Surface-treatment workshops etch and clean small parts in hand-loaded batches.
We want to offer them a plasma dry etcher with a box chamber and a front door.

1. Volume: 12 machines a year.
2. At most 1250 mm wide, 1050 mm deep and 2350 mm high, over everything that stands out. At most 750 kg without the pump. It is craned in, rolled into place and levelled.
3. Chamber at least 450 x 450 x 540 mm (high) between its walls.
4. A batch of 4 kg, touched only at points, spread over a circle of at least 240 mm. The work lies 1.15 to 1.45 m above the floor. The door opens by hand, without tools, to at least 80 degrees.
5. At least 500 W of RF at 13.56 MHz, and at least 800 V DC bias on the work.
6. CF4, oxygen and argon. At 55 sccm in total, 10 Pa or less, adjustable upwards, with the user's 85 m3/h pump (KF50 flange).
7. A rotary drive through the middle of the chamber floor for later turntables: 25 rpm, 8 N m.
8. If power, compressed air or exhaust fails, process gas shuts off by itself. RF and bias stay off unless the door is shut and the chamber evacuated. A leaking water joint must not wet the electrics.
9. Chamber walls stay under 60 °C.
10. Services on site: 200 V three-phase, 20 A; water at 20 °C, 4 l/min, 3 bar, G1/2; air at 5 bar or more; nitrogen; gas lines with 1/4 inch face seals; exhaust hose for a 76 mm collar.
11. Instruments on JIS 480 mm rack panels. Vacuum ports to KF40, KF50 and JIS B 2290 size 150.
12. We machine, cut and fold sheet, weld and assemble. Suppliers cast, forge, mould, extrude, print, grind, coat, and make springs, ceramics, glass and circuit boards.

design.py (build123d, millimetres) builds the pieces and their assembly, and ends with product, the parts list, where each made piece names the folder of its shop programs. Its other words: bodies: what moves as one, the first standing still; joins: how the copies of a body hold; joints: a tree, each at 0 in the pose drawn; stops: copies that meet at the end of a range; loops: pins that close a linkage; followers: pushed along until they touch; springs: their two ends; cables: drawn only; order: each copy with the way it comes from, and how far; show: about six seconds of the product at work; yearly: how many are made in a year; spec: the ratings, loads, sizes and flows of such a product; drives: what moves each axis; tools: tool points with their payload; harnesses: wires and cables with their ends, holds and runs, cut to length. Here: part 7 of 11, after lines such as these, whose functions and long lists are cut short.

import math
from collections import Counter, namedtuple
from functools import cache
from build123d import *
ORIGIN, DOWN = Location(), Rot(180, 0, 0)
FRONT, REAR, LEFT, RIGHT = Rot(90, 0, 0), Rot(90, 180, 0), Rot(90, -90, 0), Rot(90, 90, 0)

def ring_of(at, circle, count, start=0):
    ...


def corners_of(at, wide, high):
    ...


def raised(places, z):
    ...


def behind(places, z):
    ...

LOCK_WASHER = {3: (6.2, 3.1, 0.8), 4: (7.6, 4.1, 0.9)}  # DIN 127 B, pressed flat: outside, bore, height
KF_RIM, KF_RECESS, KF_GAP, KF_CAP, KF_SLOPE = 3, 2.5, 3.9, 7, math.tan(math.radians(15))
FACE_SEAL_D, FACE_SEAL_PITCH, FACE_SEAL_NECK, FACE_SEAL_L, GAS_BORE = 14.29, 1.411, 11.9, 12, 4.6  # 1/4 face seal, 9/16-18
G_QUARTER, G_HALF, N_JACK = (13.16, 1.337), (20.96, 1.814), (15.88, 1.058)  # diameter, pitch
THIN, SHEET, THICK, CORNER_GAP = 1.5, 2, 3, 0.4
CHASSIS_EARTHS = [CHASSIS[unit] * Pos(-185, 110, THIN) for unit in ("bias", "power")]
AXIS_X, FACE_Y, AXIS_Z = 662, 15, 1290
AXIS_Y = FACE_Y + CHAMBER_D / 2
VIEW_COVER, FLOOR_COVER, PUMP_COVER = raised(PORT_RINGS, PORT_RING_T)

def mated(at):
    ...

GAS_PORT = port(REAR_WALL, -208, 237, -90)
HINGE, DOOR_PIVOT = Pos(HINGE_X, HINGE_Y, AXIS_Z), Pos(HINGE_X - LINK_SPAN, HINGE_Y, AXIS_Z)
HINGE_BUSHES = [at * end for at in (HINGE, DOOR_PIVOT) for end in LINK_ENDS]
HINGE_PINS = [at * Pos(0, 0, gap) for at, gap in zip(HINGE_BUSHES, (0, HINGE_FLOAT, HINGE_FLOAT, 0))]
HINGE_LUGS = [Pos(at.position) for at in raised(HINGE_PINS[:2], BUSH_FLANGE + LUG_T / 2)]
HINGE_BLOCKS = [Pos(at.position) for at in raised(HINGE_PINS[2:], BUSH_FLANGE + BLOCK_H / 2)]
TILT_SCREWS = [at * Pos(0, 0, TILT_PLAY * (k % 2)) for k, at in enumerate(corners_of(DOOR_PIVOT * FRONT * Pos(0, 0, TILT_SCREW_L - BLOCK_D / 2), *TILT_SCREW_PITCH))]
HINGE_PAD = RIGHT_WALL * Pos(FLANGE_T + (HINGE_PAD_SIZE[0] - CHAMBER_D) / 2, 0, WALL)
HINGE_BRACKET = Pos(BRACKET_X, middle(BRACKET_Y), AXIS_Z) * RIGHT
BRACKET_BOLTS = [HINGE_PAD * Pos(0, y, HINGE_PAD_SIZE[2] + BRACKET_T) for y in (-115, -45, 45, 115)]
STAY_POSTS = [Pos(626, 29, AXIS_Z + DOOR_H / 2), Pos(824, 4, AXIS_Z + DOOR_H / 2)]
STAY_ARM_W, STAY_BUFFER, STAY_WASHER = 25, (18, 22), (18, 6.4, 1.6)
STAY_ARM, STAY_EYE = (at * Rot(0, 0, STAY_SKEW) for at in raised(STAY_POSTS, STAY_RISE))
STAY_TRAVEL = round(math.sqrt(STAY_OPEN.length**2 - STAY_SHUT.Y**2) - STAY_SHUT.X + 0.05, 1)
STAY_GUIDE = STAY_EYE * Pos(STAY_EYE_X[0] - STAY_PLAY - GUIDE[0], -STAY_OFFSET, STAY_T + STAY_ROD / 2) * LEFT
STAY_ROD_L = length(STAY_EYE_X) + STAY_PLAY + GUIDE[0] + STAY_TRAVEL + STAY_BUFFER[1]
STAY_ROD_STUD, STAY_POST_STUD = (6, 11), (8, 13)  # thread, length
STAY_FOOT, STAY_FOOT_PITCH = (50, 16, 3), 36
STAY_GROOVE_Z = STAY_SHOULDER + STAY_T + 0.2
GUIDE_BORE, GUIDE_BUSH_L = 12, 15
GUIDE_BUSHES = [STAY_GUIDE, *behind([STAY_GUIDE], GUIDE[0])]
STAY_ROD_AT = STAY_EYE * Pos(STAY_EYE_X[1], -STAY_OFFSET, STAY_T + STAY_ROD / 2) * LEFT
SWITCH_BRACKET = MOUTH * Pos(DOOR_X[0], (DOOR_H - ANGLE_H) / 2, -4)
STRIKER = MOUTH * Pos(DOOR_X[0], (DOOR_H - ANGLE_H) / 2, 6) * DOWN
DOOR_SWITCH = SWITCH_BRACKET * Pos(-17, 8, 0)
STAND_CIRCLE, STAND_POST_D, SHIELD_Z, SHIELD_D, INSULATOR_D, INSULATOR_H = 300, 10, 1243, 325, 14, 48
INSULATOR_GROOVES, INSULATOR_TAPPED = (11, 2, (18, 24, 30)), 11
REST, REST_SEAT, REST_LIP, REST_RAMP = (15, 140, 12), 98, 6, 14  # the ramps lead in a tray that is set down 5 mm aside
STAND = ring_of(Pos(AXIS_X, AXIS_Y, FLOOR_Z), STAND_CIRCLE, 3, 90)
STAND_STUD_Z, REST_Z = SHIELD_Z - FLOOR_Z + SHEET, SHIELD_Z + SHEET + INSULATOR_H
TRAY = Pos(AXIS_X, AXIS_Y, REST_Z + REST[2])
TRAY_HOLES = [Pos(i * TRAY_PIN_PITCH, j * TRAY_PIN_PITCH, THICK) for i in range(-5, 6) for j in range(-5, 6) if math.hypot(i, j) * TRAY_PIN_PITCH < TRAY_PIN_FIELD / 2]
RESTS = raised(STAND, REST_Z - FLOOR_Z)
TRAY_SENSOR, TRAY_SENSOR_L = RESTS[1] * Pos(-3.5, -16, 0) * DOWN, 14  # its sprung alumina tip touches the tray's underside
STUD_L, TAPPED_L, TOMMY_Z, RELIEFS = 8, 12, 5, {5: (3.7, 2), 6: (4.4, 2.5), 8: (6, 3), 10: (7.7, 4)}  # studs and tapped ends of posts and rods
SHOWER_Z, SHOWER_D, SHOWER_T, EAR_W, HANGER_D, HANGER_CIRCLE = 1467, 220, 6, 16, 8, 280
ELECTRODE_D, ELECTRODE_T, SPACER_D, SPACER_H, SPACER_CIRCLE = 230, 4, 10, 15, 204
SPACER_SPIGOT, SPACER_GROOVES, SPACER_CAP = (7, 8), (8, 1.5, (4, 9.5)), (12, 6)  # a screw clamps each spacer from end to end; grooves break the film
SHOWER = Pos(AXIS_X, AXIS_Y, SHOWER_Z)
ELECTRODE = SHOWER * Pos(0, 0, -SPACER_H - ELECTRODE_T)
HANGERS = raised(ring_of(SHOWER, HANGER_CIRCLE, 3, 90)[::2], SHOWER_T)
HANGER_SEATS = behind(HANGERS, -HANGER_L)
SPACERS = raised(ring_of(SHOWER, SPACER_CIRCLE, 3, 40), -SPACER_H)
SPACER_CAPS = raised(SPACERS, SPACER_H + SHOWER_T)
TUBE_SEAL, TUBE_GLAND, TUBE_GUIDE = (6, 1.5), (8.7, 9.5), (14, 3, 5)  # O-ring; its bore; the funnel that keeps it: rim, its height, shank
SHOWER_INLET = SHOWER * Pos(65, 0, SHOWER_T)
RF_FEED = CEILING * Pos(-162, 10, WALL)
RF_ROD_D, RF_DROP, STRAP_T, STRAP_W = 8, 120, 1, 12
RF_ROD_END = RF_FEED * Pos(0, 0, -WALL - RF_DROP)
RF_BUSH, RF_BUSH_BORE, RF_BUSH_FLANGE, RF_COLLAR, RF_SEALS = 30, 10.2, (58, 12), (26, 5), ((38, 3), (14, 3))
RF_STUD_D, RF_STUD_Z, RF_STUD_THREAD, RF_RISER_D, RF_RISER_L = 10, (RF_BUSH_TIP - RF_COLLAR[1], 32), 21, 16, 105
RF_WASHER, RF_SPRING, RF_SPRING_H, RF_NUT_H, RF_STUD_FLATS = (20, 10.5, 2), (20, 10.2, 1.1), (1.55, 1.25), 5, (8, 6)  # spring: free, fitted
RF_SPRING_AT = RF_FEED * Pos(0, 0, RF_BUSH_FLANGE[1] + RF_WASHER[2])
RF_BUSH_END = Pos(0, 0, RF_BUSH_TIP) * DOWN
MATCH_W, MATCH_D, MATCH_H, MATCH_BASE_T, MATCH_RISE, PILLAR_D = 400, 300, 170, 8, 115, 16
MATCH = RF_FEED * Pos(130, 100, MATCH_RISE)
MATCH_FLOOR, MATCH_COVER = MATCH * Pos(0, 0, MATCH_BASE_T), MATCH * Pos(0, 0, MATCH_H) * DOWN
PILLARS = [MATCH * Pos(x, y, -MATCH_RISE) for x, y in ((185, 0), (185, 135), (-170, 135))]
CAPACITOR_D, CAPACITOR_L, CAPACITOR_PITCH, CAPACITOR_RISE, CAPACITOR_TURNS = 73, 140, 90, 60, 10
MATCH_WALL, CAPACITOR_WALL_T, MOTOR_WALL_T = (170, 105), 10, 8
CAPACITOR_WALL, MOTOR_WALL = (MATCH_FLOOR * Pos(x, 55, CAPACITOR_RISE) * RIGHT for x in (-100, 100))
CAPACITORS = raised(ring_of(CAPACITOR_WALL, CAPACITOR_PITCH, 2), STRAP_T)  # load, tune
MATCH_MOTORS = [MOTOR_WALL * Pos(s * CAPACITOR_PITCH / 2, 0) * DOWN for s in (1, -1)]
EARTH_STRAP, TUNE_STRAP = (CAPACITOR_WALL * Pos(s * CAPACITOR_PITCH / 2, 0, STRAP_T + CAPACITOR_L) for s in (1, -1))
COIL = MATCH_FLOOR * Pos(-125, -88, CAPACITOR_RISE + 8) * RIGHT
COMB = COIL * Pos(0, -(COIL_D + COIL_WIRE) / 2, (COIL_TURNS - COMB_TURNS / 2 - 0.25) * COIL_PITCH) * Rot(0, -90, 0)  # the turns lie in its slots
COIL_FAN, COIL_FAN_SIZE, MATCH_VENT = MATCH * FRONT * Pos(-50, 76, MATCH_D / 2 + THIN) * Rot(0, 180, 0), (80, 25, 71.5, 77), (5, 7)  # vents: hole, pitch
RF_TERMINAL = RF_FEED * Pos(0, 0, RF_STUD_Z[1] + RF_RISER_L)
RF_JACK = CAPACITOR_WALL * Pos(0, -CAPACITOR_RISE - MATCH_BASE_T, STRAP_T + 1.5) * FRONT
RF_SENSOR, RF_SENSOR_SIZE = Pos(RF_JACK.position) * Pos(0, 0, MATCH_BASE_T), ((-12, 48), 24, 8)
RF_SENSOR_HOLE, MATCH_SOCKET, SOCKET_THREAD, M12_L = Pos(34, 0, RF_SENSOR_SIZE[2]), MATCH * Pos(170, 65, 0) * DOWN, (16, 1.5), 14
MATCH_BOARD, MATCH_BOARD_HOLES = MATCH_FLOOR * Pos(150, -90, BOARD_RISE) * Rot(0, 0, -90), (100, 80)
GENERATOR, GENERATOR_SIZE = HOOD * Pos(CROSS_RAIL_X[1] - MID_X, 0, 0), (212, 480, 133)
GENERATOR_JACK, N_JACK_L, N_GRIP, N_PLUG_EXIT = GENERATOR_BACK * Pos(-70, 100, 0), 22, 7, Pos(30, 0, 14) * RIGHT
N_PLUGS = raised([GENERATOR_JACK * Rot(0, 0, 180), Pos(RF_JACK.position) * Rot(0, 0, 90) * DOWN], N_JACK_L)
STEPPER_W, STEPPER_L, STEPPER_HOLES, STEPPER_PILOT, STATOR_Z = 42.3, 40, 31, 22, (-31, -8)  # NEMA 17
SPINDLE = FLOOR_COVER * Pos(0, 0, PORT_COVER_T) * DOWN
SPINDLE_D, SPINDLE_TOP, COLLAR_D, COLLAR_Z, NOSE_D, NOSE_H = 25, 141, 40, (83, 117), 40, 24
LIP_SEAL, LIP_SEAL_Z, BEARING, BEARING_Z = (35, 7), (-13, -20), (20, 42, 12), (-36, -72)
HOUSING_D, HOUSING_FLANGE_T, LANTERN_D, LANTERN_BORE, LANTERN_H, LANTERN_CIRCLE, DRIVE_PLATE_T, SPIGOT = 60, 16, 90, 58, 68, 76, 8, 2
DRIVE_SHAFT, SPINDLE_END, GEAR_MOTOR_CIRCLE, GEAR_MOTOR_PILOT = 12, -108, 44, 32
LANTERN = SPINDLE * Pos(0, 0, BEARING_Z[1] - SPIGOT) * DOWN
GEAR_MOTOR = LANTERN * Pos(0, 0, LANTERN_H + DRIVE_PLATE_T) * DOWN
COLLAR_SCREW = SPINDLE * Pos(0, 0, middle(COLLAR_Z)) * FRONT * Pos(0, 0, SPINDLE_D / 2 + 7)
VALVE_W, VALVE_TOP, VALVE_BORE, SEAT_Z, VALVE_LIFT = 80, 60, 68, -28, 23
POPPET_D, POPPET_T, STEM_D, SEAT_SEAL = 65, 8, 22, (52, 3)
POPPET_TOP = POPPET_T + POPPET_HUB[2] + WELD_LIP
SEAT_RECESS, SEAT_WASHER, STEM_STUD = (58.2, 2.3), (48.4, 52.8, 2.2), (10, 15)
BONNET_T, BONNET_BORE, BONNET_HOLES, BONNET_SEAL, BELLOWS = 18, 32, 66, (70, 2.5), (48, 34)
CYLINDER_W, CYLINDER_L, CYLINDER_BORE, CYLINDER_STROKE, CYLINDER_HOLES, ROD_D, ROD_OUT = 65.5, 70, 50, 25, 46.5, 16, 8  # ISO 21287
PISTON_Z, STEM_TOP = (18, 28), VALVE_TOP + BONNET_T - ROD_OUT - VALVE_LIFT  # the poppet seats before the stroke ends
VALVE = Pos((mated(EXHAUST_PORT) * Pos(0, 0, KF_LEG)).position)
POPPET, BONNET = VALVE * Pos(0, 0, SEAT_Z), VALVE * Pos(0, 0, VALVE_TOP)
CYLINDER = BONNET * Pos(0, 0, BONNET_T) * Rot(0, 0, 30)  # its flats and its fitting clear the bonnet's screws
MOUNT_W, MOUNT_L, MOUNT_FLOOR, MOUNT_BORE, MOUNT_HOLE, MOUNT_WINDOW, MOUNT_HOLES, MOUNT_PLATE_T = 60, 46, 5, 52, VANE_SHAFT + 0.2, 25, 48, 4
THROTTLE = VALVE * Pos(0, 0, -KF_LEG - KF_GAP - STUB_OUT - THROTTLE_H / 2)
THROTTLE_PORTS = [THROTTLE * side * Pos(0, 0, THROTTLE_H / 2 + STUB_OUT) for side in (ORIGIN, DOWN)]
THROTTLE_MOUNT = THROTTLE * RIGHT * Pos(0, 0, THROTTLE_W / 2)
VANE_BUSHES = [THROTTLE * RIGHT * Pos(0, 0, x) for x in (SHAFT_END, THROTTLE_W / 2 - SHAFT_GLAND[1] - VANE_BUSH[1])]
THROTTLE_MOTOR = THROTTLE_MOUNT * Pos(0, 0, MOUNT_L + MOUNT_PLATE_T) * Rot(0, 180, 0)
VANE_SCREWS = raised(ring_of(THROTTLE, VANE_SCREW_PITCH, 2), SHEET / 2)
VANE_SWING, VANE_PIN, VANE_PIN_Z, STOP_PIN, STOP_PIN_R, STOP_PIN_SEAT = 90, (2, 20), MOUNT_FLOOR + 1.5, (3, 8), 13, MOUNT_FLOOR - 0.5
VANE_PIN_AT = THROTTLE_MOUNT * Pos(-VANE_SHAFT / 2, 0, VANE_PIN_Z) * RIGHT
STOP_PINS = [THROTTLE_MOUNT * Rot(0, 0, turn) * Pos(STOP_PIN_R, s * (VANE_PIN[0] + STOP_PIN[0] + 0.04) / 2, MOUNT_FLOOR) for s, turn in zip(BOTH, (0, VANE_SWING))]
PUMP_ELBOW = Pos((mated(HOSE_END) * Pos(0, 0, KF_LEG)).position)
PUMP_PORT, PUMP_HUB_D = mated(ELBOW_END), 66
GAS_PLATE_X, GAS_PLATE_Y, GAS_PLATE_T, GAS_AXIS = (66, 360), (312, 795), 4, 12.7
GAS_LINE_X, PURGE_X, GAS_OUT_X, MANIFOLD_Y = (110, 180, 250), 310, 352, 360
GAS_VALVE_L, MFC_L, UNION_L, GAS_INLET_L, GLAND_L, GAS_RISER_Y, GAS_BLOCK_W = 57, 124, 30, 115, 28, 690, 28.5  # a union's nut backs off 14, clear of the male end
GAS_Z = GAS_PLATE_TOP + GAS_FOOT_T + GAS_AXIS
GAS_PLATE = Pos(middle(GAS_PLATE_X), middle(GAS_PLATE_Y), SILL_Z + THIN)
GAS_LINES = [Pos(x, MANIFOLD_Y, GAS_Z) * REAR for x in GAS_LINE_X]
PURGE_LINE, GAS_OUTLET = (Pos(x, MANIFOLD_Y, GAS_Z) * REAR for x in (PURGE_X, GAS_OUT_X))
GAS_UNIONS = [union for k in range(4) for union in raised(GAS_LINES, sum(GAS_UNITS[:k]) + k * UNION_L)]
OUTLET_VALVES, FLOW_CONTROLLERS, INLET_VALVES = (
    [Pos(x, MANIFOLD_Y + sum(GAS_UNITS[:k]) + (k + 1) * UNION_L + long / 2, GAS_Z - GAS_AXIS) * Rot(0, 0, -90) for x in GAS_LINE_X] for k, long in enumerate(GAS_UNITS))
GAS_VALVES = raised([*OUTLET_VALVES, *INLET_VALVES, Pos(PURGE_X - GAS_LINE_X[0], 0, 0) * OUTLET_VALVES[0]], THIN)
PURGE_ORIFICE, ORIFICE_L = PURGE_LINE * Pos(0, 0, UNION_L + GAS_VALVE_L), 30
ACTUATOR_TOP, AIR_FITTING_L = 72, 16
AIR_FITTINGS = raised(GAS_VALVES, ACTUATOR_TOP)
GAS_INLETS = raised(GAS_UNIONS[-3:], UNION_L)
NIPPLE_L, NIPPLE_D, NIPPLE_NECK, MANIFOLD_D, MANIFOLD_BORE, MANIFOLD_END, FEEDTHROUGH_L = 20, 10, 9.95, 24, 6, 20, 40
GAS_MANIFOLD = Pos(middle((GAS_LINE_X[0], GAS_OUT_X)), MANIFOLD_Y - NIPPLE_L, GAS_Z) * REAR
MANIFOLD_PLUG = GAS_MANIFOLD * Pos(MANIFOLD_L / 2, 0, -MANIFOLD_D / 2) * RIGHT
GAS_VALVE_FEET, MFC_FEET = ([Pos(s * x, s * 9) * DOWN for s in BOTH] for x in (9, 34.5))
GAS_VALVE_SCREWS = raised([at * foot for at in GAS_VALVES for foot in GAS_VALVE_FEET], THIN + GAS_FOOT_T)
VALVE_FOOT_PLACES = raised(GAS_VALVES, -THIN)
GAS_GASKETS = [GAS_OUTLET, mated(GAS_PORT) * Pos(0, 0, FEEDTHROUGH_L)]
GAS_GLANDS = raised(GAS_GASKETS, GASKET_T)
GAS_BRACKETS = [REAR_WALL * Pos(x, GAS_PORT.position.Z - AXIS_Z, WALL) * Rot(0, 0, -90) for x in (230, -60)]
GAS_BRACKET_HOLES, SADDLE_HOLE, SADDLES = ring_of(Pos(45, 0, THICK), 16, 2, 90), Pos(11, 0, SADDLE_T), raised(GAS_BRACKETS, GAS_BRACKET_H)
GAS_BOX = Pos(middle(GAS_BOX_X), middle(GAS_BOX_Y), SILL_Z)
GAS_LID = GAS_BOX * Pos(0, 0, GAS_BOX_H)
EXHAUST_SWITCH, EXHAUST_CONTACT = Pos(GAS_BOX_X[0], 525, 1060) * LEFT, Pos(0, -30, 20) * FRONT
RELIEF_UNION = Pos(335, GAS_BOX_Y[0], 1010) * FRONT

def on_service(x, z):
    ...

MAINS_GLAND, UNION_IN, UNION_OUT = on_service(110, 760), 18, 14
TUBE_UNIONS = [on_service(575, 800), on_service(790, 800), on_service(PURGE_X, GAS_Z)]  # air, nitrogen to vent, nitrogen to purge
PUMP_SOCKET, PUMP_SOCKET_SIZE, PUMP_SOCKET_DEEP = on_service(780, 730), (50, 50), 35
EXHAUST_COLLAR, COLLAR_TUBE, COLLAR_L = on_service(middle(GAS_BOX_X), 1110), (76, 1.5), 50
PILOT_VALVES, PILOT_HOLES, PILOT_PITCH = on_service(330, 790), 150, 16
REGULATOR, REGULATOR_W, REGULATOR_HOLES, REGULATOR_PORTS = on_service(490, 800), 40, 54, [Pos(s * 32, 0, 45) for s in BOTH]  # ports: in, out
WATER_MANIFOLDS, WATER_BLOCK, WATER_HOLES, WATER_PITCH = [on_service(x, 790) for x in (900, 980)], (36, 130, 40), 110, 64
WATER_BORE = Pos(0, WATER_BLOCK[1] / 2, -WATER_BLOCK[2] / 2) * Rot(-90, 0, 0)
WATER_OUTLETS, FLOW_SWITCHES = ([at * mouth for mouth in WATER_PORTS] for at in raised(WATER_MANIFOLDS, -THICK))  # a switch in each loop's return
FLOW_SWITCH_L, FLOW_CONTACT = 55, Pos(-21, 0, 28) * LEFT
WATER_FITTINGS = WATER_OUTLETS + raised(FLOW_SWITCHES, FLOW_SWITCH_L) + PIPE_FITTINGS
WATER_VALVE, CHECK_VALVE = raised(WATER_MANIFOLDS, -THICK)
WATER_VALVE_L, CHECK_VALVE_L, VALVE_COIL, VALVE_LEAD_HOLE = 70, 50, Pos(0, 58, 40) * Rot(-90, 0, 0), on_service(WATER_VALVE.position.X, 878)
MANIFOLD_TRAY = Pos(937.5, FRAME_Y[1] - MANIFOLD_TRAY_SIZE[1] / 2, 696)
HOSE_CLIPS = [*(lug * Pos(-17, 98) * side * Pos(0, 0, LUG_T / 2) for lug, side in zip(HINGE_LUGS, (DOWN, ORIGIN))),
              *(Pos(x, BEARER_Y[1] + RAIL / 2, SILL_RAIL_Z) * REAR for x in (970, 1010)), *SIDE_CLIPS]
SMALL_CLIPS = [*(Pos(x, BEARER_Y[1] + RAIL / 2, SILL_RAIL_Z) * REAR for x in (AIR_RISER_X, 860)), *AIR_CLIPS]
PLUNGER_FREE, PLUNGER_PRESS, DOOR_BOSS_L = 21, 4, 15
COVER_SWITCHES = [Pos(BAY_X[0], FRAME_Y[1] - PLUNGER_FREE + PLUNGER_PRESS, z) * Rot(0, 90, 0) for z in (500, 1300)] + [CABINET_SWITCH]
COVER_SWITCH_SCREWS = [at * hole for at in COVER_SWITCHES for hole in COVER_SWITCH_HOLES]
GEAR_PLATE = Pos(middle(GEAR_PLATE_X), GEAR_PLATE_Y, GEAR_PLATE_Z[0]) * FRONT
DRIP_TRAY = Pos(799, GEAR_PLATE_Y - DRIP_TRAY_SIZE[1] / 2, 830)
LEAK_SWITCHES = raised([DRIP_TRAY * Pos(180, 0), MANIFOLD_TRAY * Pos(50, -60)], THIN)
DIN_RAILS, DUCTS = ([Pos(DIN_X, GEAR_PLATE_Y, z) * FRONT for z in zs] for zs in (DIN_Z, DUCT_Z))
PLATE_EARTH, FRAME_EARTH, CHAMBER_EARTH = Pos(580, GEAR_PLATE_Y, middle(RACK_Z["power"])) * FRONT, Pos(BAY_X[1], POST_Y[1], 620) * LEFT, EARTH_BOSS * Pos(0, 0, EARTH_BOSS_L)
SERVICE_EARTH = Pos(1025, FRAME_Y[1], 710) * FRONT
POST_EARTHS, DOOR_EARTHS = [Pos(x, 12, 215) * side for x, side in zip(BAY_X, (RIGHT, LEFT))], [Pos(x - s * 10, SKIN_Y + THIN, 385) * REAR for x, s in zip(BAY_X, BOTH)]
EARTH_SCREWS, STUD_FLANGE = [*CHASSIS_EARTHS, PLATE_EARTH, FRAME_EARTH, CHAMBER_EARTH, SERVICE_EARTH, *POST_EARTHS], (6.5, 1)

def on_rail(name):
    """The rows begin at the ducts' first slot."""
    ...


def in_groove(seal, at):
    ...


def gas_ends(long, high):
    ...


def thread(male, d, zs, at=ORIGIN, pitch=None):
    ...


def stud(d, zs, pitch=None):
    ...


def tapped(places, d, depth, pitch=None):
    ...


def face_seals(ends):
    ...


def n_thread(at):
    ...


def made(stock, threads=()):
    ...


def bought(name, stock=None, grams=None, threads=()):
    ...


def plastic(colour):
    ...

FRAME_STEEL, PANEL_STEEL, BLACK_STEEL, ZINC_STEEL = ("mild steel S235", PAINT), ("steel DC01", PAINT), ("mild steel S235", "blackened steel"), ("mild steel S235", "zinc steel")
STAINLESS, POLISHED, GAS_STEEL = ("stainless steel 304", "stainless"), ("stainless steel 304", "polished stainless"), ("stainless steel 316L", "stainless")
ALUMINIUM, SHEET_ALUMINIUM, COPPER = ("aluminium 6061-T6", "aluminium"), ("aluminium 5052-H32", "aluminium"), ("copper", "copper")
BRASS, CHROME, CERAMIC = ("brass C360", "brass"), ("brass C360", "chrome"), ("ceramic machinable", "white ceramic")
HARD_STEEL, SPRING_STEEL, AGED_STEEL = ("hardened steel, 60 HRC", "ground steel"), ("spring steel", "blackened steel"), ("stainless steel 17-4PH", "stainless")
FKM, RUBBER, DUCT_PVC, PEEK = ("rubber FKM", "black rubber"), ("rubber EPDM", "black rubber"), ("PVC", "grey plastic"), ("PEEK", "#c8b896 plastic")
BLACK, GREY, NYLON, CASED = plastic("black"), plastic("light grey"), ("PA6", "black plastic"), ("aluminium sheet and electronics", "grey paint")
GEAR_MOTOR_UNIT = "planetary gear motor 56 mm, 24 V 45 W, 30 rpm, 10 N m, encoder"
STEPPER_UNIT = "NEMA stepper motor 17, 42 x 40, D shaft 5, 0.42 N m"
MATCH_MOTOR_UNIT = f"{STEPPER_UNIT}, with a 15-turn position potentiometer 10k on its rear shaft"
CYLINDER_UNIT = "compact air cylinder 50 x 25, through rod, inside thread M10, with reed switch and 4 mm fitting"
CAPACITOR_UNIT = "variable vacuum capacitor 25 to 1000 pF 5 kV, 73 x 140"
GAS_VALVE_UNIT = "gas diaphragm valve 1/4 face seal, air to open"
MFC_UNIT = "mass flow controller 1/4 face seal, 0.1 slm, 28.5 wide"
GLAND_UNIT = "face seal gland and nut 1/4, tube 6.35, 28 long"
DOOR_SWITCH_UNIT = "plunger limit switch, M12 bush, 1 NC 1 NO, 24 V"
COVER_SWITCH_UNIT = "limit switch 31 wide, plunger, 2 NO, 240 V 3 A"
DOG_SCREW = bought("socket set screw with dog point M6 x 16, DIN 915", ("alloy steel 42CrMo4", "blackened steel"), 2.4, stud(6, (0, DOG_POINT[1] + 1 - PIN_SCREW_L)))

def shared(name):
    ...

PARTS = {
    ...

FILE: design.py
    "Hinge pad": ([HINGE_PAD], made(STAINLESS)),
    "Hinge bracket": ([HINGE_BRACKET], made(BLACK_STEEL)),
    "Hinge lug": (HINGE_LUGS, made(BLACK_STEEL)),
    "Bracket bolt": (BRACKET_BOLTS, bought("ISO4762 M10x35")),
    "Hinge link": ([HINGE], made(BLACK_STEEL)),
    "Hinge block": (HINGE_BLOCKS, made(STAINLESS)),
    "Hinge bush": (HINGE_BUSHES, bought("flanged sintered bronze bush 12 x 16 x 22, flange 20 x 2", ("sintered bronze", "bronze"), 16)),
    "Hinge pin": (HINGE_PINS[:2], made(AGED_STEEL)),
    "Door pin": (HINGE_PINS[2:], made(AGED_STEEL)),
    "Pin set screw": (shared("Pin set screw"), DOG_SCREW),
    "Tilt screw": (TILT_SCREWS, bought("ISO4026 M8x30")),
    "Stay post": (raised(STAY_POSTS, STAY_FOOT[2]), made(CHROME, stud(STAY_POST_STUD[0], (0, -STAY_POST_STUD[1])))),
    "Stay foot": (STAY_POSTS, made(STAINLESS)),
    "Stay arm": ([STAY_ARM], made(STAINLESS)),
    "Stay guide": ([STAY_GUIDE], made(STAINLESS)),
    "Stay bush": (raised(GUIDE_BUSHES, -GUIDE_BUSH_L), bought("dry plain bush 10 x 12 x 15, bronze with PTFE lining, ISO 3547", ("phosphor bronze", "bronze"), 4.4)),
    "Stay eye": ([STAY_EYE], made(STAINLESS)),
    "Stay rod": ([STAY_ROD_AT], made(AGED_STEEL)),
    "Stay buffer": (raised([STAY_GUIDE], STAY_TRAVEL), bought("polyurethane buffer 18 x 10.5 x 22, 80 Shore A", ("rubber PU", "black rubber"), 4.6)),
    "Stay washer": (raised([STAY_ROD_AT], STAY_ROD_L), bought("large washer M6, DIN 9021, 6.4 x 18 x 1.6, A2", STAINLESS, 2.8)),
    "Stay nut": (raised([STAY_ROD_AT], STAY_ROD_L + STAY_WASHER[2]), bought("ISO7040 M6")),
    "Stay clip": (raised(STAY_POSTS, STAY_FOOT[2] + STAY_GROOVE_Z), bought("DIN6799 6")),
    "Switch bracket": ([SWITCH_BRACKET], made(STAINLESS)),
    "Striker": ([STRIKER], made(STAINLESS)),
    "Door switch": ([DOOR_SWITCH], bought(DOOR_SWITCH_UNIT, ZINC_STEEL, 45, stud(12, (-SHEET, 6), 1))),
    "Door plunger": ([DOOR_SWITCH], bought(DOOR_SWITCH_UNIT, STAINLESS, 5)),
    "Panel nut M12": (shared("Panel nut M12"), bought("panel nut M12 x 1", CHROME, 2, tapped([DOWN], 12, 3, 1))),
    # Inside the chamber
    "Stand post": (STAND, made(STAINLESS, stud(5, (0, -STUD_L)) + stud(5, (STAND_STUD_Z, STAND_STUD_Z + STUD_L)))),
    "Shield disc": ([Pos(AXIS_X, AXIS_Y, SHIELD_Z)], made(STAINLESS)),
    "Stand insulator": (raised(RESTS, -INSULATOR_H), made(CERAMIC, tapped([DOWN, Pos(0, 0, INSULATOR_H)], 5, INSULATOR_TAPPED))),
    "Tray rest": (RESTS, made(STAINLESS)),
    "Rest screw": (raised(RESTS, REST[2]), bought("ISO10642 M5x20 vented", STAINLESS)),
    "Tray sensor": ([TRAY_SENSOR], bought("screw-in thermocouple M4, type K, sprung alumina tip 2 N, insulated for 2 kV", STAINLESS, 3, stud(4, (0, -STUD_L)))),
    "Tray": ([TRAY], made(STAINLESS)),
    "Tray pin": ([TRAY * hole for hole in TRAY_HOLES], made(STAINLESS) | {"set": True}),
    "Hanger": (HANGER_SEATS, made(STAINLESS, stud(5, (0, -STUD_L)))),
    "Hanger screw": (behind(HANGERS, SHOWER_T), bought("ISO4762 M4x12 vented", STAINLESS)),
    "Showerhead": ([SHOWER], made(STAINLESS)),
    "Plenum lid": ([SHOWER * Pos(0, 0, SHOWER_T)], made(STAINLESS)),
    "Shower tube": ([SHOWER_INLET], made(GAS_STEEL)),

    "Gas feedthrough": ([mated(GAS_PORT)], made(GAS_STEEL, face_seals([Pos(0, 0, FEEDTHROUGH_L) * DOWN]))),
    "Tube seal": (raised([mated(GAS_PORT)], TUBE_GLAND[1] - 1), bought("ORING 6x1.5", FKM)),
    "Tube guide": (raised([mated(GAS_PORT)], KF_RECESS), made(PEEK)),
    "Electrode spacer": (SPACERS, made(CERAMIC)),
    "Spacer screw": (behind(SPACERS, ELECTRODE_T), bought("ISO7045 M4x40", STAINLESS)),
    "Spacer cap": (SPACER_CAPS, made(CERAMIC)),
    "Lock washer M4": (shared("Lock washer M4"), bought("spring lock washer M4, DIN 127 B, 4.1 x 7.6 x 0.9, A2", STAINLESS, 0.18)),
    "Spacer nut": (raised(SPACER_CAPS, SPACER_CAP[1] + LOCK_WASHER[4][2]), bought("ISO4032 M4", STAINLESS)),
    "Electrode": ([ELECTRODE], made(STAINLESS)),
    "Electrode strap": ([RF_ROD_END], made(STAINLESS)),
    "Vented screw": (shared("Vented screw"), bought("ISO7045 M4x8 vented", STAINLESS)),
    "RF bush": ([RF_FEED], made(CERAMIC)),
    "RF bush seal": ([in_groove(RF_SEALS[0], RF_FEED * DOWN)], bought("ORING 38x3", FKM)),
    "RF rod seal": ([in_groove(RF_SEALS[1], RF_FEED * RF_BUSH_END)], bought("ORING 14x3", FKM)),
    "RF stud": ([RF_FEED], made(ALUMINIUM, tapped([Pos(0, 0, RF_STUD_Z[1]), Pos(0, 0, RF_STUD_Z[0]) * DOWN], 5, STUD_L + 2))),
    "RF rod": (behind([RF_FEED], -RF_STUD_Z[0]), made(STAINLESS, stud(5, (0, -STUD_L)))),
    "RF riser": (raised([RF_FEED], RF_STUD_Z[1]), made(("copper", "silver"), stud(5, (0, -STUD_L)))),
    "RF rod washer": (raised([RF_FEED], RF_BUSH_FLANGE[1]), bought("ISO7089 M10", STAINLESS)),
    "RF spring washer": ([RF_SPRING_AT], bought("disc spring washer DIN 2093 A 20 x 10.2 x 1.1, free height 1.55, stainless", ("stainless spring steel 301", "stainless"), 2)),
    "RF rod nut": ([RF_SPRING_AT * Pos(0, 0, RF_SPRING_H[1] + k * RF_NUT_H) for k in range(2)], bought("ISO4035 M10", STAINLESS)),
    "RF shield": ([RF_FEED], made(ALUMINIUM)),
    "Cap screw M5x16": (shared("Cap screw M5x16"), bought("ISO4762 M5x16")),
    # Spindle
    "Floor cover": ([FLOOR_COVER], made(STAINLESS)),
    "Spindle housing": ([SPINDLE], made(STAINLESS)),
    "Lip seal": ([SPINDLE * Pos(0, 0, z) for z in LIP_SEAL_Z], bought("radial shaft seal 25 x 35 x 7, FKM", FKM, 7)),
    "Bearing outer ring": ([SPINDLE * Pos(0, 0, z) for z in BEARING_Z], bought("BEARING 6004")),
    "Bearing inner ring": ([SPINDLE * Pos(0, 0, z) for z in BEARING_Z], bought("BEARING 6004")),
    "Bearing spacer": ([SPINDLE * Pos(0, 0, BEARING_Z[1] + BEARING[2])], made(STAINLESS)),
    "Spindle": ([SPINDLE], made(STAINLESS)),
    "Spindle circlip": ([SPINDLE * Pos(0, 0, BEARING_Z[1] - 1.2)], bought("shaft circlip DIN 471 20 x 1.2, groove 19 x 1.3", SPRING_STEEL, 1.3)),
    "Drive collar": ([SPINDLE * Pos(0, 0, COLLAR_Z[0])], made(STAINLESS)),
    "Collar screw": ([COLLAR_SCREW], bought("ISO4026 M6x8", STAINLESS)),
    "Lantern": ([LANTERN], made(ALUMINIUM)),
    "Drive plate": ([GEAR_MOTOR], made(ALUMINIUM)),
    "Lantern screw": (ring_of(GEAR_MOTOR * DOWN, LANTERN_CIRCLE, 4, 45), bought("ISO4762 M5x90")),
    "Spindle coupling": ([GEAR_MOTOR * Pos(0, 0, 16)], bought("bellows coupling 10 N m, 40 x 44, clamp hubs, bore 12", ALUMINIUM, 110)),
    "Gear motor": ([GEAR_MOTOR], bought(GEAR_MOTOR_UNIT, ZINC_STEEL, 1750, tapped(ring_of(ORIGIN, GEAR_MOTOR_CIRCLE, 4, 45), 5, 10))),
    "Gear motor shaft": ([GEAR_MOTOR], bought(GEAR_MOTOR_UNIT, ("steel C45", "steel"), 35)),
    # Main valve, throttle and pump line
    "Valve body": ([VALVE], made(STAINLESS)),
    "Poppet": ([POPPET], made(STAINLESS, [thread(True, STEM_STUD[0], (0, STEM_STUD[1]), Pos(0, 0, STEM_TOP - SEAT_Z))])),
    "Seat seal": ([in_groove(SEAT_SEAL, POPPET * DOWN)], bought("ORING 52x3", FKM)),
    "Seat washer": (behind([POPPET], -SEAT_RECESS[1]), made(STAINLESS)),
    "Valve bellows": ([POPPET * Pos(0, 0, POPPET_TOP)], made(GAS_STEEL)),
    "Valve spring": ([POPPET * Pos(0, 0, POPPET_TOP)], made(SPRING_STEEL)),
    "Bonnet": ([BONNET], made(STAINLESS)),
    "Bonnet seal": ([in_groove(BONNET_SEAL, BONNET * DOWN)], bought("ORING 70x2.5", FKM)),
    "Bonnet screw": (raised(corners_of(BONNET, BONNET_HOLES, BONNET_HOLES), BONNET_T), bought("ISO4762 M6x30")),
    "Valve cylinder": ([CYLINDER], bought(CYLINDER_UNIT, ALUMINIUM, 593)),
    "Valve piston": ([CYLINDER], bought(CYLINDER_UNIT, STAINLESS, 175, tapped([Pos(0, 0, -ROD_OUT - VALVE_LIFT) * DOWN], STEM_STUD[0], STEM_STUD[1] + 1))),
    "Cylinder screw": (raised(corners_of(CYLINDER, CYLINDER_HOLES, CYLINDER_HOLES), CYLINDER_L), bought("ISO4762 M6x80")),
    "Throttle body": ([THROTTLE], made(STAINLESS)),
    "Vane bush": (VANE_BUSHES[:1], made(PEEK)),
    "Gland bush": (VANE_BUSHES[1:], made(PEEK)),
    "Vane shaft": ([THROTTLE * RIGHT], made(STAINLESS)),
    "Vane": ([THROTTLE], made(STAINLESS)),
    "Vane lock washer": (VANE_SCREWS, bought("spring lock washer M3, DIN 127 B, 3.1 x 6.2 x 0.8, A2", STAINLESS, 0.11)),
    "Vane screw": (raised(VANE_SCREWS, LOCK_WASHER[3][2]), bought("ISO7045 M3x6", STAINLESS)),
    "Vane pin": ([VANE_PIN_AT], bought("hardened dowel pin 2 m6 x 20, steel, ISO 8734", HARD_STEEL, 0.5)),
    "Vane shaft seal": ([THROTTLE_MOUNT * Pos(0, 0, -1.35)], bought("ORING 8x2", FKM)),
    "Throttle mount": ([THROTTLE_MOUNT], made(ALUMINIUM)),
    "Stop pin": (raised(STOP_PINS, -STOP_PIN_SEAT), bought("ISO2338 3x8")),
    "Throttle plate": ([THROTTLE_MOTOR], made(SHEET_ALUMINIUM)),
    "Mount screw": (corners_of(THROTTLE_MOTOR * DOWN, MOUNT_HOLES, MOUNT_HOLES), bought("ISO4762 M4x55")),
    "Throttle coupling": ([THROTTLE_MOTOR * Pos(0, 0, 12)], bought("beam coupling 20 x 30, clamp hubs, bores 5 and 8", ALUMINIUM, 20)),
    "Stepper": ([THROTTLE_MOTOR], bought(STEPPER_UNIT, ALUMINIUM, 53, tapped(corners_of(ORIGIN, STEPPER_HOLES, STEPPER_HOLES), 3, 4.5))),
    "Stepper stator": ([THROTTLE_MOTOR], bought(STEPPER_UNIT, ("laminated steel", "black paint"), 223)),
    "Stepper shaft": ([THROTTLE_MOTOR], bought(STEPPER_UNIT, STAINLESS, 4)),
    "Pump hose": ([mated(THROTTLE_PORTS[1])], bought("vacuum bellows hose KF50, 250 long", STAINLESS, 286)),
    "Pump elbow": ([PUMP_ELBOW * Rot(0, 0, 90) * DOWN], bought("vacuum pipe fitting elbow KF50", STAINLESS, 641)),
    "Pump port": ([PUMP_PORT], made(STAINLESS)),
    # Matching box and generator
    "Match pillar": (PILLARS, made(ALUMINIUM, stud(5, (0, -STUD_L)))),
    "Match base": ([MATCH], made(ALUMINIUM)),
    "Cap screw M4x16": (shared("Cap screw M4x16"), bought("ISO4762 M4x16")),
    "Match cover": ([MATCH_COVER], made(SHEET_ALUMINIUM)),
    "Coil fan": ([COIL_FAN], bought("axial fan 80 x 80 x 25, 24 V, 70 m3/h, 3 W, M4 inserts, JST VH header", BLACK, 90, tapped(corners_of(ORIGIN, COIL_FAN_SIZE[2], COIL_FAN_SIZE[2]), 4, 12))),
    "Capacitor wall": ([CAPACITOR_WALL], made(("G10 laminate", "#b9c48f plastic"))),
    "Motor wall": ([MOTOR_WALL], made(ALUMINIUM)),
    "Capacitor": (CAPACITORS, bought(CAPACITOR_UNIT, ("copper and ceramic", "silver"), 1650, tapped([DOWN], 6, 10) + stud(12, (CAPACITOR_L, CAPACITOR_L + 7), 1))),
    "Capacitor shaft": (raised(CAPACITORS, CAPACITOR_L), bought(CAPACITOR_UNIT, STAINLESS, 9)),
    "Capacitor screw": (behind(CAPACITORS, STRAP_T + CAPACITOR_WALL_T), bought("ISO4762 M6x20")),
    "Match motor": (MATCH_MOTORS, bought(MATCH_MOTOR_UNIT, ALUMINIUM, 53, tapped(corners_of(ORIGIN, STEPPER_HOLES, STEPPER_HOLES), 3, 4.5))),
    "Match stator": (MATCH_MOTORS, bought(MATCH_MOTOR_UNIT, ("laminated steel", "black paint"), 223)),
    "Match shaft": (MATCH_MOTORS, bought(MATCH_MOTOR_UNIT, STAINLESS, 4)),
    "Insulating coupling": (raised(MATCH_MOTORS, 13), bought("insulating coupling 20 x 36, PEEK, clamp hubs, bores 5 and 6", PEEK, 16)),
    "Match motor screw": ([screw for at in raised(MATCH_MOTORS, MOTOR_WALL_T) for screw in corners_of(at, STEPPER_HOLES, STEPPER_HOLES)], bought("ISO4762 M3x12")),
    "Input strap": ([CAPACITOR_WALL], made(COPPER)),
    "Earth strap": ([EARTH_STRAP], made(COPPER)),
    "Tune strap": ([TUNE_STRAP], made(COPPER)),
    "Output strap": ([RF_TERMINAL], made(COPPER)),
    "Match coil": ([COIL], made(COPPER)),
    "Coil comb": ([COMB], made(("PTFE", "white plastic"))),
    "RF jack": ([RF_JACK], bought("N jack, screw-in, solder pin", CHROME, 35, stud(N_JACK[0], (0, 1 - MATCH_BASE_T), N_JACK[1]) + n_thread(ORIGIN))),
    "N plug": (N_PLUGS, bought("N plug, right angle, crimp, for RG-142", CHROME, 45, tapped([ORIGIN], N_JACK[0], N_GRIP, N_JACK[1]))),
    "RF sensor": ([RF_SENSOR], bought("RF voltage and current pick-up, 13.56 MHz 1 kW, -40 dB, two coax leads", ALUMINIUM, 30)),
    "Match socket": ([MATCH_SOCKET], bought("M12 panel socket, 4-pin, 4 A, M16 x 1.5", CHROME, 18, stud(SOCKET_THREAD[0], (0, -10), SOCKET_THREAD[1]))),
    "Match board": ([MATCH_BOARD], made(("FR4", "green"))),
    "RF generator": ([GENERATOR], bought("RF generator 13.56 MHz 600 W, 200 V, air cooled", CASED, 12000, n_thread(GENERATOR.inverse() * GENERATOR_JACK))),
    # Gas panel and services
    "Gas plate": ([GAS_PLATE], made(STAINLESS)),
    "Gas box": ([GAS_BOX], made(STAINLESS)),
    "Gas box lid": ([GAS_LID], made(STAINLESS)),
    "Exhaust collar": ([EXHAUST_COLLAR], made(FRAME_STEEL)),
    "Exhaust switch": ([EXHAUST_SWITCH], bought("air pressure switch, closes at 30 Pa of suction, 24 V 1 A, nipple M14 x 1", GREY, 90, stud(14, (0, -10), 1))),
    "Relief union": ([RELIEF_UNION], bought("push-in bulkhead union, 8 mm tube, M16 x 1", CHROME, 32, stud(16, (0, -UNION_IN), 1))),
    "Valve foot": (VALVE_FOOT_PLACES, made(SHEET_ALUMINIUM)),
    "Controller foot": (FLOW_CONTROLLERS, made(SHEET_ALUMINIUM)),
    "Gas manifold": ([GAS_MANIFOLD], made(GAS_STEEL)),
    "Gas nipple": ([*GAS_LINES, PURGE_LINE, GAS_OUTLET], made(GAS_STEEL, face_seals([DOWN]))),
    "Bore plug": ([MANIFOLD_PLUG, *(at * WATER_BORE for at in raised(WATER_MANIFOLDS, -THICK))], made(GAS_STEEL)),
    "Gas union": ([*GAS_UNIONS, PURGE_LINE], bought("face seal union 1/4, female swivel nuts, with gaskets", GAS_STEEL, 60, tapped([DOWN * Pos(0, 0, FACE_SEAL_L), Pos(0, 0, UNION_L + FACE_SEAL_L)], FACE_SEAL_D, FACE_SEAL_L, FACE_SEAL_PITCH))),
    "Valve spacer": (GAS_VALVES, made(SHEET_ALUMINIUM)),
    "Gas valve": (GAS_VALVES, bought(GAS_VALVE_UNIT, GAS_STEEL, 171, face_seals(gas_ends(GAS_VALVE_L, GAS_AXIS - THIN)) + tapped(GAS_VALVE_FEET, 5, 5))),
    "Gas actuator": (GAS_VALVES, bought(GAS_VALVE_UNIT, ("aluminium", "blue anodised"), 60, tapped([Pos(0, 0, ACTUATOR_TOP)], 5, 5))),
    "Air fitting": (AIR_FITTINGS, bought("push-in fitting M5, 4 mm tube, straight, 10 bar", CHROME, 4, stud(5, (0, -3.5)))),
    "Purge orifice": ([PURGE_ORIFICE], bought("flow restrictor 0.3 mm, 1/4 face seal female to 6 mm push-in", GAS_STEEL, 40, tapped([ORIGIN], FACE_SEAL_D, FACE_SEAL_L, FACE_SEAL_PITCH))),
    "Gas valve screw": (GAS_VALVE_SCREWS, bought("ISO10642 M5x10")),
    "Flow controller": (FLOW_CONTROLLERS, bought(MFC_UNIT, GAS_STEEL, 436, face_seals(gas_ends(MFC_L, GAS_AXIS)) + tapped(MFC_FEET, 4, 5))),
    "Flow controller case": (FLOW_CONTROLLERS, bought(MFC_UNIT, CASED, 300)),
    "Gas inlet": (GAS_INLETS, bought("face seal bulkhead union 1/4, male, 115 long", GAS_STEEL, 90, face_seals([ORIGIN]) + stud(FACE_SEAL_D, (GAS_INLET_L - 33, GAS_INLET_L - 4.8), FACE_SEAL_PITCH))),
    "Gas inlet nut": ([on_service(x, GAS_Z) for x in GAS_LINE_X], bought("bulkhead jam nut 9/16-18", GAS_STEEL, 5, tapped([DOWN], FACE_SEAL_D, 4, FACE_SEAL_PITCH))),
    "Gas gasket": (GAS_GASKETS, bought("metal seal gasket 1/4 face seal", GAS_STEEL, 0.5)),
    "Gas gland": (GAS_GLANDS, bought(GLAND_UNIT, GAS_STEEL, 8)),
    "Gas nut": (GAS_GLANDS, bought(GLAND_UNIT, GAS_STEEL, 25, [thread(False, FACE_SEAL_D, (-12.4, -1), pitch=FACE_SEAL_PITCH)])),
    "Gas line": ([GAS_OUTLET], made(GAS_STEEL)),
    "Gas bracket": (GAS_BRACKETS, made(STAINLESS)),
    "Tube saddle": (SADDLES, bought("one-sided tube saddle for 6.35 tube, M4, stainless", STAINLESS, 2)),
    "Water manifold": (raised(WATER_MANIFOLDS, -THICK), made(STAINLESS)),
    "Water fitting": (WATER_FITTINGS, bought("push-in fitting G1/4, 8 mm tube, straight, 10 bar", CHROME, 25, stud(G_QUARTER[0], (0, -8), G_QUARTER[1]))),
    "Water valve": ([WATER_VALVE], bought("solenoid water valve G1/2, normally shut, 10 bar, 24 V 7 W, with screw terminals", BRASS, 480, stud(G_HALF[0], (0, -12), G_HALF[1]))),
    "Check valve": ([CHECK_VALVE], bought("spring check valve G1/2, male to female, 10 bar", BRASS, 190, stud(G_HALF[0], (0, -12), G_HALF[1]))),
    "Panel grommet": ([VALVE_LEAD_HOLE], bought("rubber grommet, hole 20, bore 6, sheet 3", RUBBER, 3)),
    "Drip tray": ([DRIP_TRAY], made(STAINLESS)),
    "Manifold tray": ([MANIFOLD_TRAY], made(PANEL_STEEL)),
    "Leak switch": (LEAK_SWITCHES, bought("optical leak switch, self-adhesive, contact opens when wet, 24 V 1 A", BLACK, 15)),
    "Flow switch": (FLOW_SWITCHES, bought("piston flow switch G1/4, closes at 1 l/min of water, reed contact 24 V", BRASS, 170,
                                          stud(G_QUARTER[0], (0, -8), G_QUARTER[1]) + tapped([Pos(0, 0, FLOW_SWITCH_L)], G_QUARTER[0], 11, G_QUARTER[1]))),
    "Hose clip": (HOSE_CLIPS, bought("nylon loop clip 8 mm, M4", NYLON, 1.5)),
    "Small clip": (SMALL_CLIPS, bought("nylon loop clip 4 mm, M4", NYLON, 0.9)),
    "Pilot valves": (behind([PILOT_VALVES], THICK), bought("valve island, eight 3/2 solenoid valves, 24 V 1 W each, 4 mm outlets", ALUMINIUM, 900, tapped(ring_of(DOWN, PILOT_HOLES, 2), 5, 12))),
    "Air regulator": (behind([REGULATOR], THICK), bought("air filter regulator 0.05 to 0.7 MPa with gauge, 6 mm push-in elbows", ALUMINIUM, 280, tapped(ring_of(DOWN, REGULATOR_HOLES, 2), 5, 10))),
    "Tube union": (TUBE_UNIONS, bought("push-in bulkhead union, 6 mm tube, M14 x 1", CHROME, 25, stud(14, (0, -18), 1))),
    "Tube union nut": (behind(TUBE_UNIONS, THICK) + behind([EXHAUST_SWITCH], THIN), bought("panel nut M14 x 1", CHROME, 3, tapped([DOWN], 14, 4, 1))),
    "Cable gland": ([MAINS_GLAND], bought("cable gland M25, cable 11 to 17 mm, nylon, IP68", NYLON, 22, stud(25, (0, -10), 1.5))),
    "Gland nut": (behind([MAINS_GLAND], THICK), bought("gland locknut M25 x 1.5", NYLON, 4, tapped([DOWN], 25, 6, 1.5))),
    "Pump socket": ([PUMP_SOCKET], bought("snap-in locking outlet, 3-pole and earth, 20 A 250 V", BLACK, 90)),
    "Cover switch": (COVER_SWITCHES, bought(COVER_SWITCH_UNIT, plastic("red"), 90)),
    "Cover plunger": ([at * Pos(0, -PLUNGER_PRESS) for at in COVER_SWITCHES], bought(COVER_SWITCH_UNIT, STAINLESS, 8)),
    "Cover switch screw": (COVER_SWITCH_SCREWS, bought("ISO7045 M4x35")),
    # Electrical plate
    "Electrical plate": ([GEAR_PLATE], made(("galvanised steel DX51D", "zinc steel"))),
    "DIN rail": (DIN_RAILS, bought("top-hat rail 35 x 7.5, 400 long", ZINC_STEEL, 130)),
    "Wiring duct": (DUCTS, bought("slotted wiring duct 40 x 60, 400 long", DUCT_PVC, 110)),
    "Duct lid": (DUCTS, bought("lid for wiring duct, 40 wide, 400 long", DUCT_PVC, 45)),
    "PLC": (on_rail("PLC"), bought("PLC module 24 V 14 in 10 out", GREY, 599)),
    "PLC extension": (on_rail("PLC extension"), bought("PLC extension module 24 V, 4 analogue in, 2 analogue out, 4 out", GREY, 180)),
    "Control supply": (on_rail("Control supply"), bought("rail power supply 24 V 5 A 120 W", GREY, 432)),
    "Motor supply": (on_rail("Motor supply"), bought("rail power supply 24 V 10 A 240 W", GREY, 900)),
    "Pump breaker": (on_rail("Pump breaker"), bought("motor protection circuit breaker, 3-pole, 5.5 to 8 A", GREY, 280)),
    "Contactor": (on_rail("Contactor"), bought("contactor 3-pole 25 A, 1 NC mirror contact, coil 24 V DC", GREY, 254)),
    "Safety relay": (on_rail("Safety relay"), bought("safety relay 24 V", plastic("yellow"), 193)),
    "Throttle driver": (on_rail("Throttle driver"), bought("rail stepper driver 24 V 2 A", GREY, 160)),
    "Terminal": (on_rail("Terminal"), bought("rail distribution block, 20 bridged ways, 4 mm2 32 A", GREY, 95)),
    "Fuse block": (on_rail("Fuse block"), bought("rail fuse distribution block 24 V, one feed, 6 ways with 5 x 20 fuses T4A", GREY, 110)),
    "End stop": (on_rail("End stop"), bought("end clamp for top-hat rail, 9.5 wide", GREY, 9)),
    "Earth screw": (EARTH_SCREWS, bought("ISO7045 M5x10")),
    "Earth stud": (DOOR_EARTHS, bought("weld stud M5 x 12, ISO 13918 PT, steel 4.8, copper plated", ("mild steel S235", "copper"), 1.6, stud(5, (2, 12)))),
    "Earth nut": (behind(CHASSIS_EARTHS, THIN) + behind([PLATE_EARTH], SHEET) + behind([SERVICE_EARTH], THICK) + raised(DOOR_EARTHS, STUD_FLANGE[1]), bought("ISO4032 M5")),
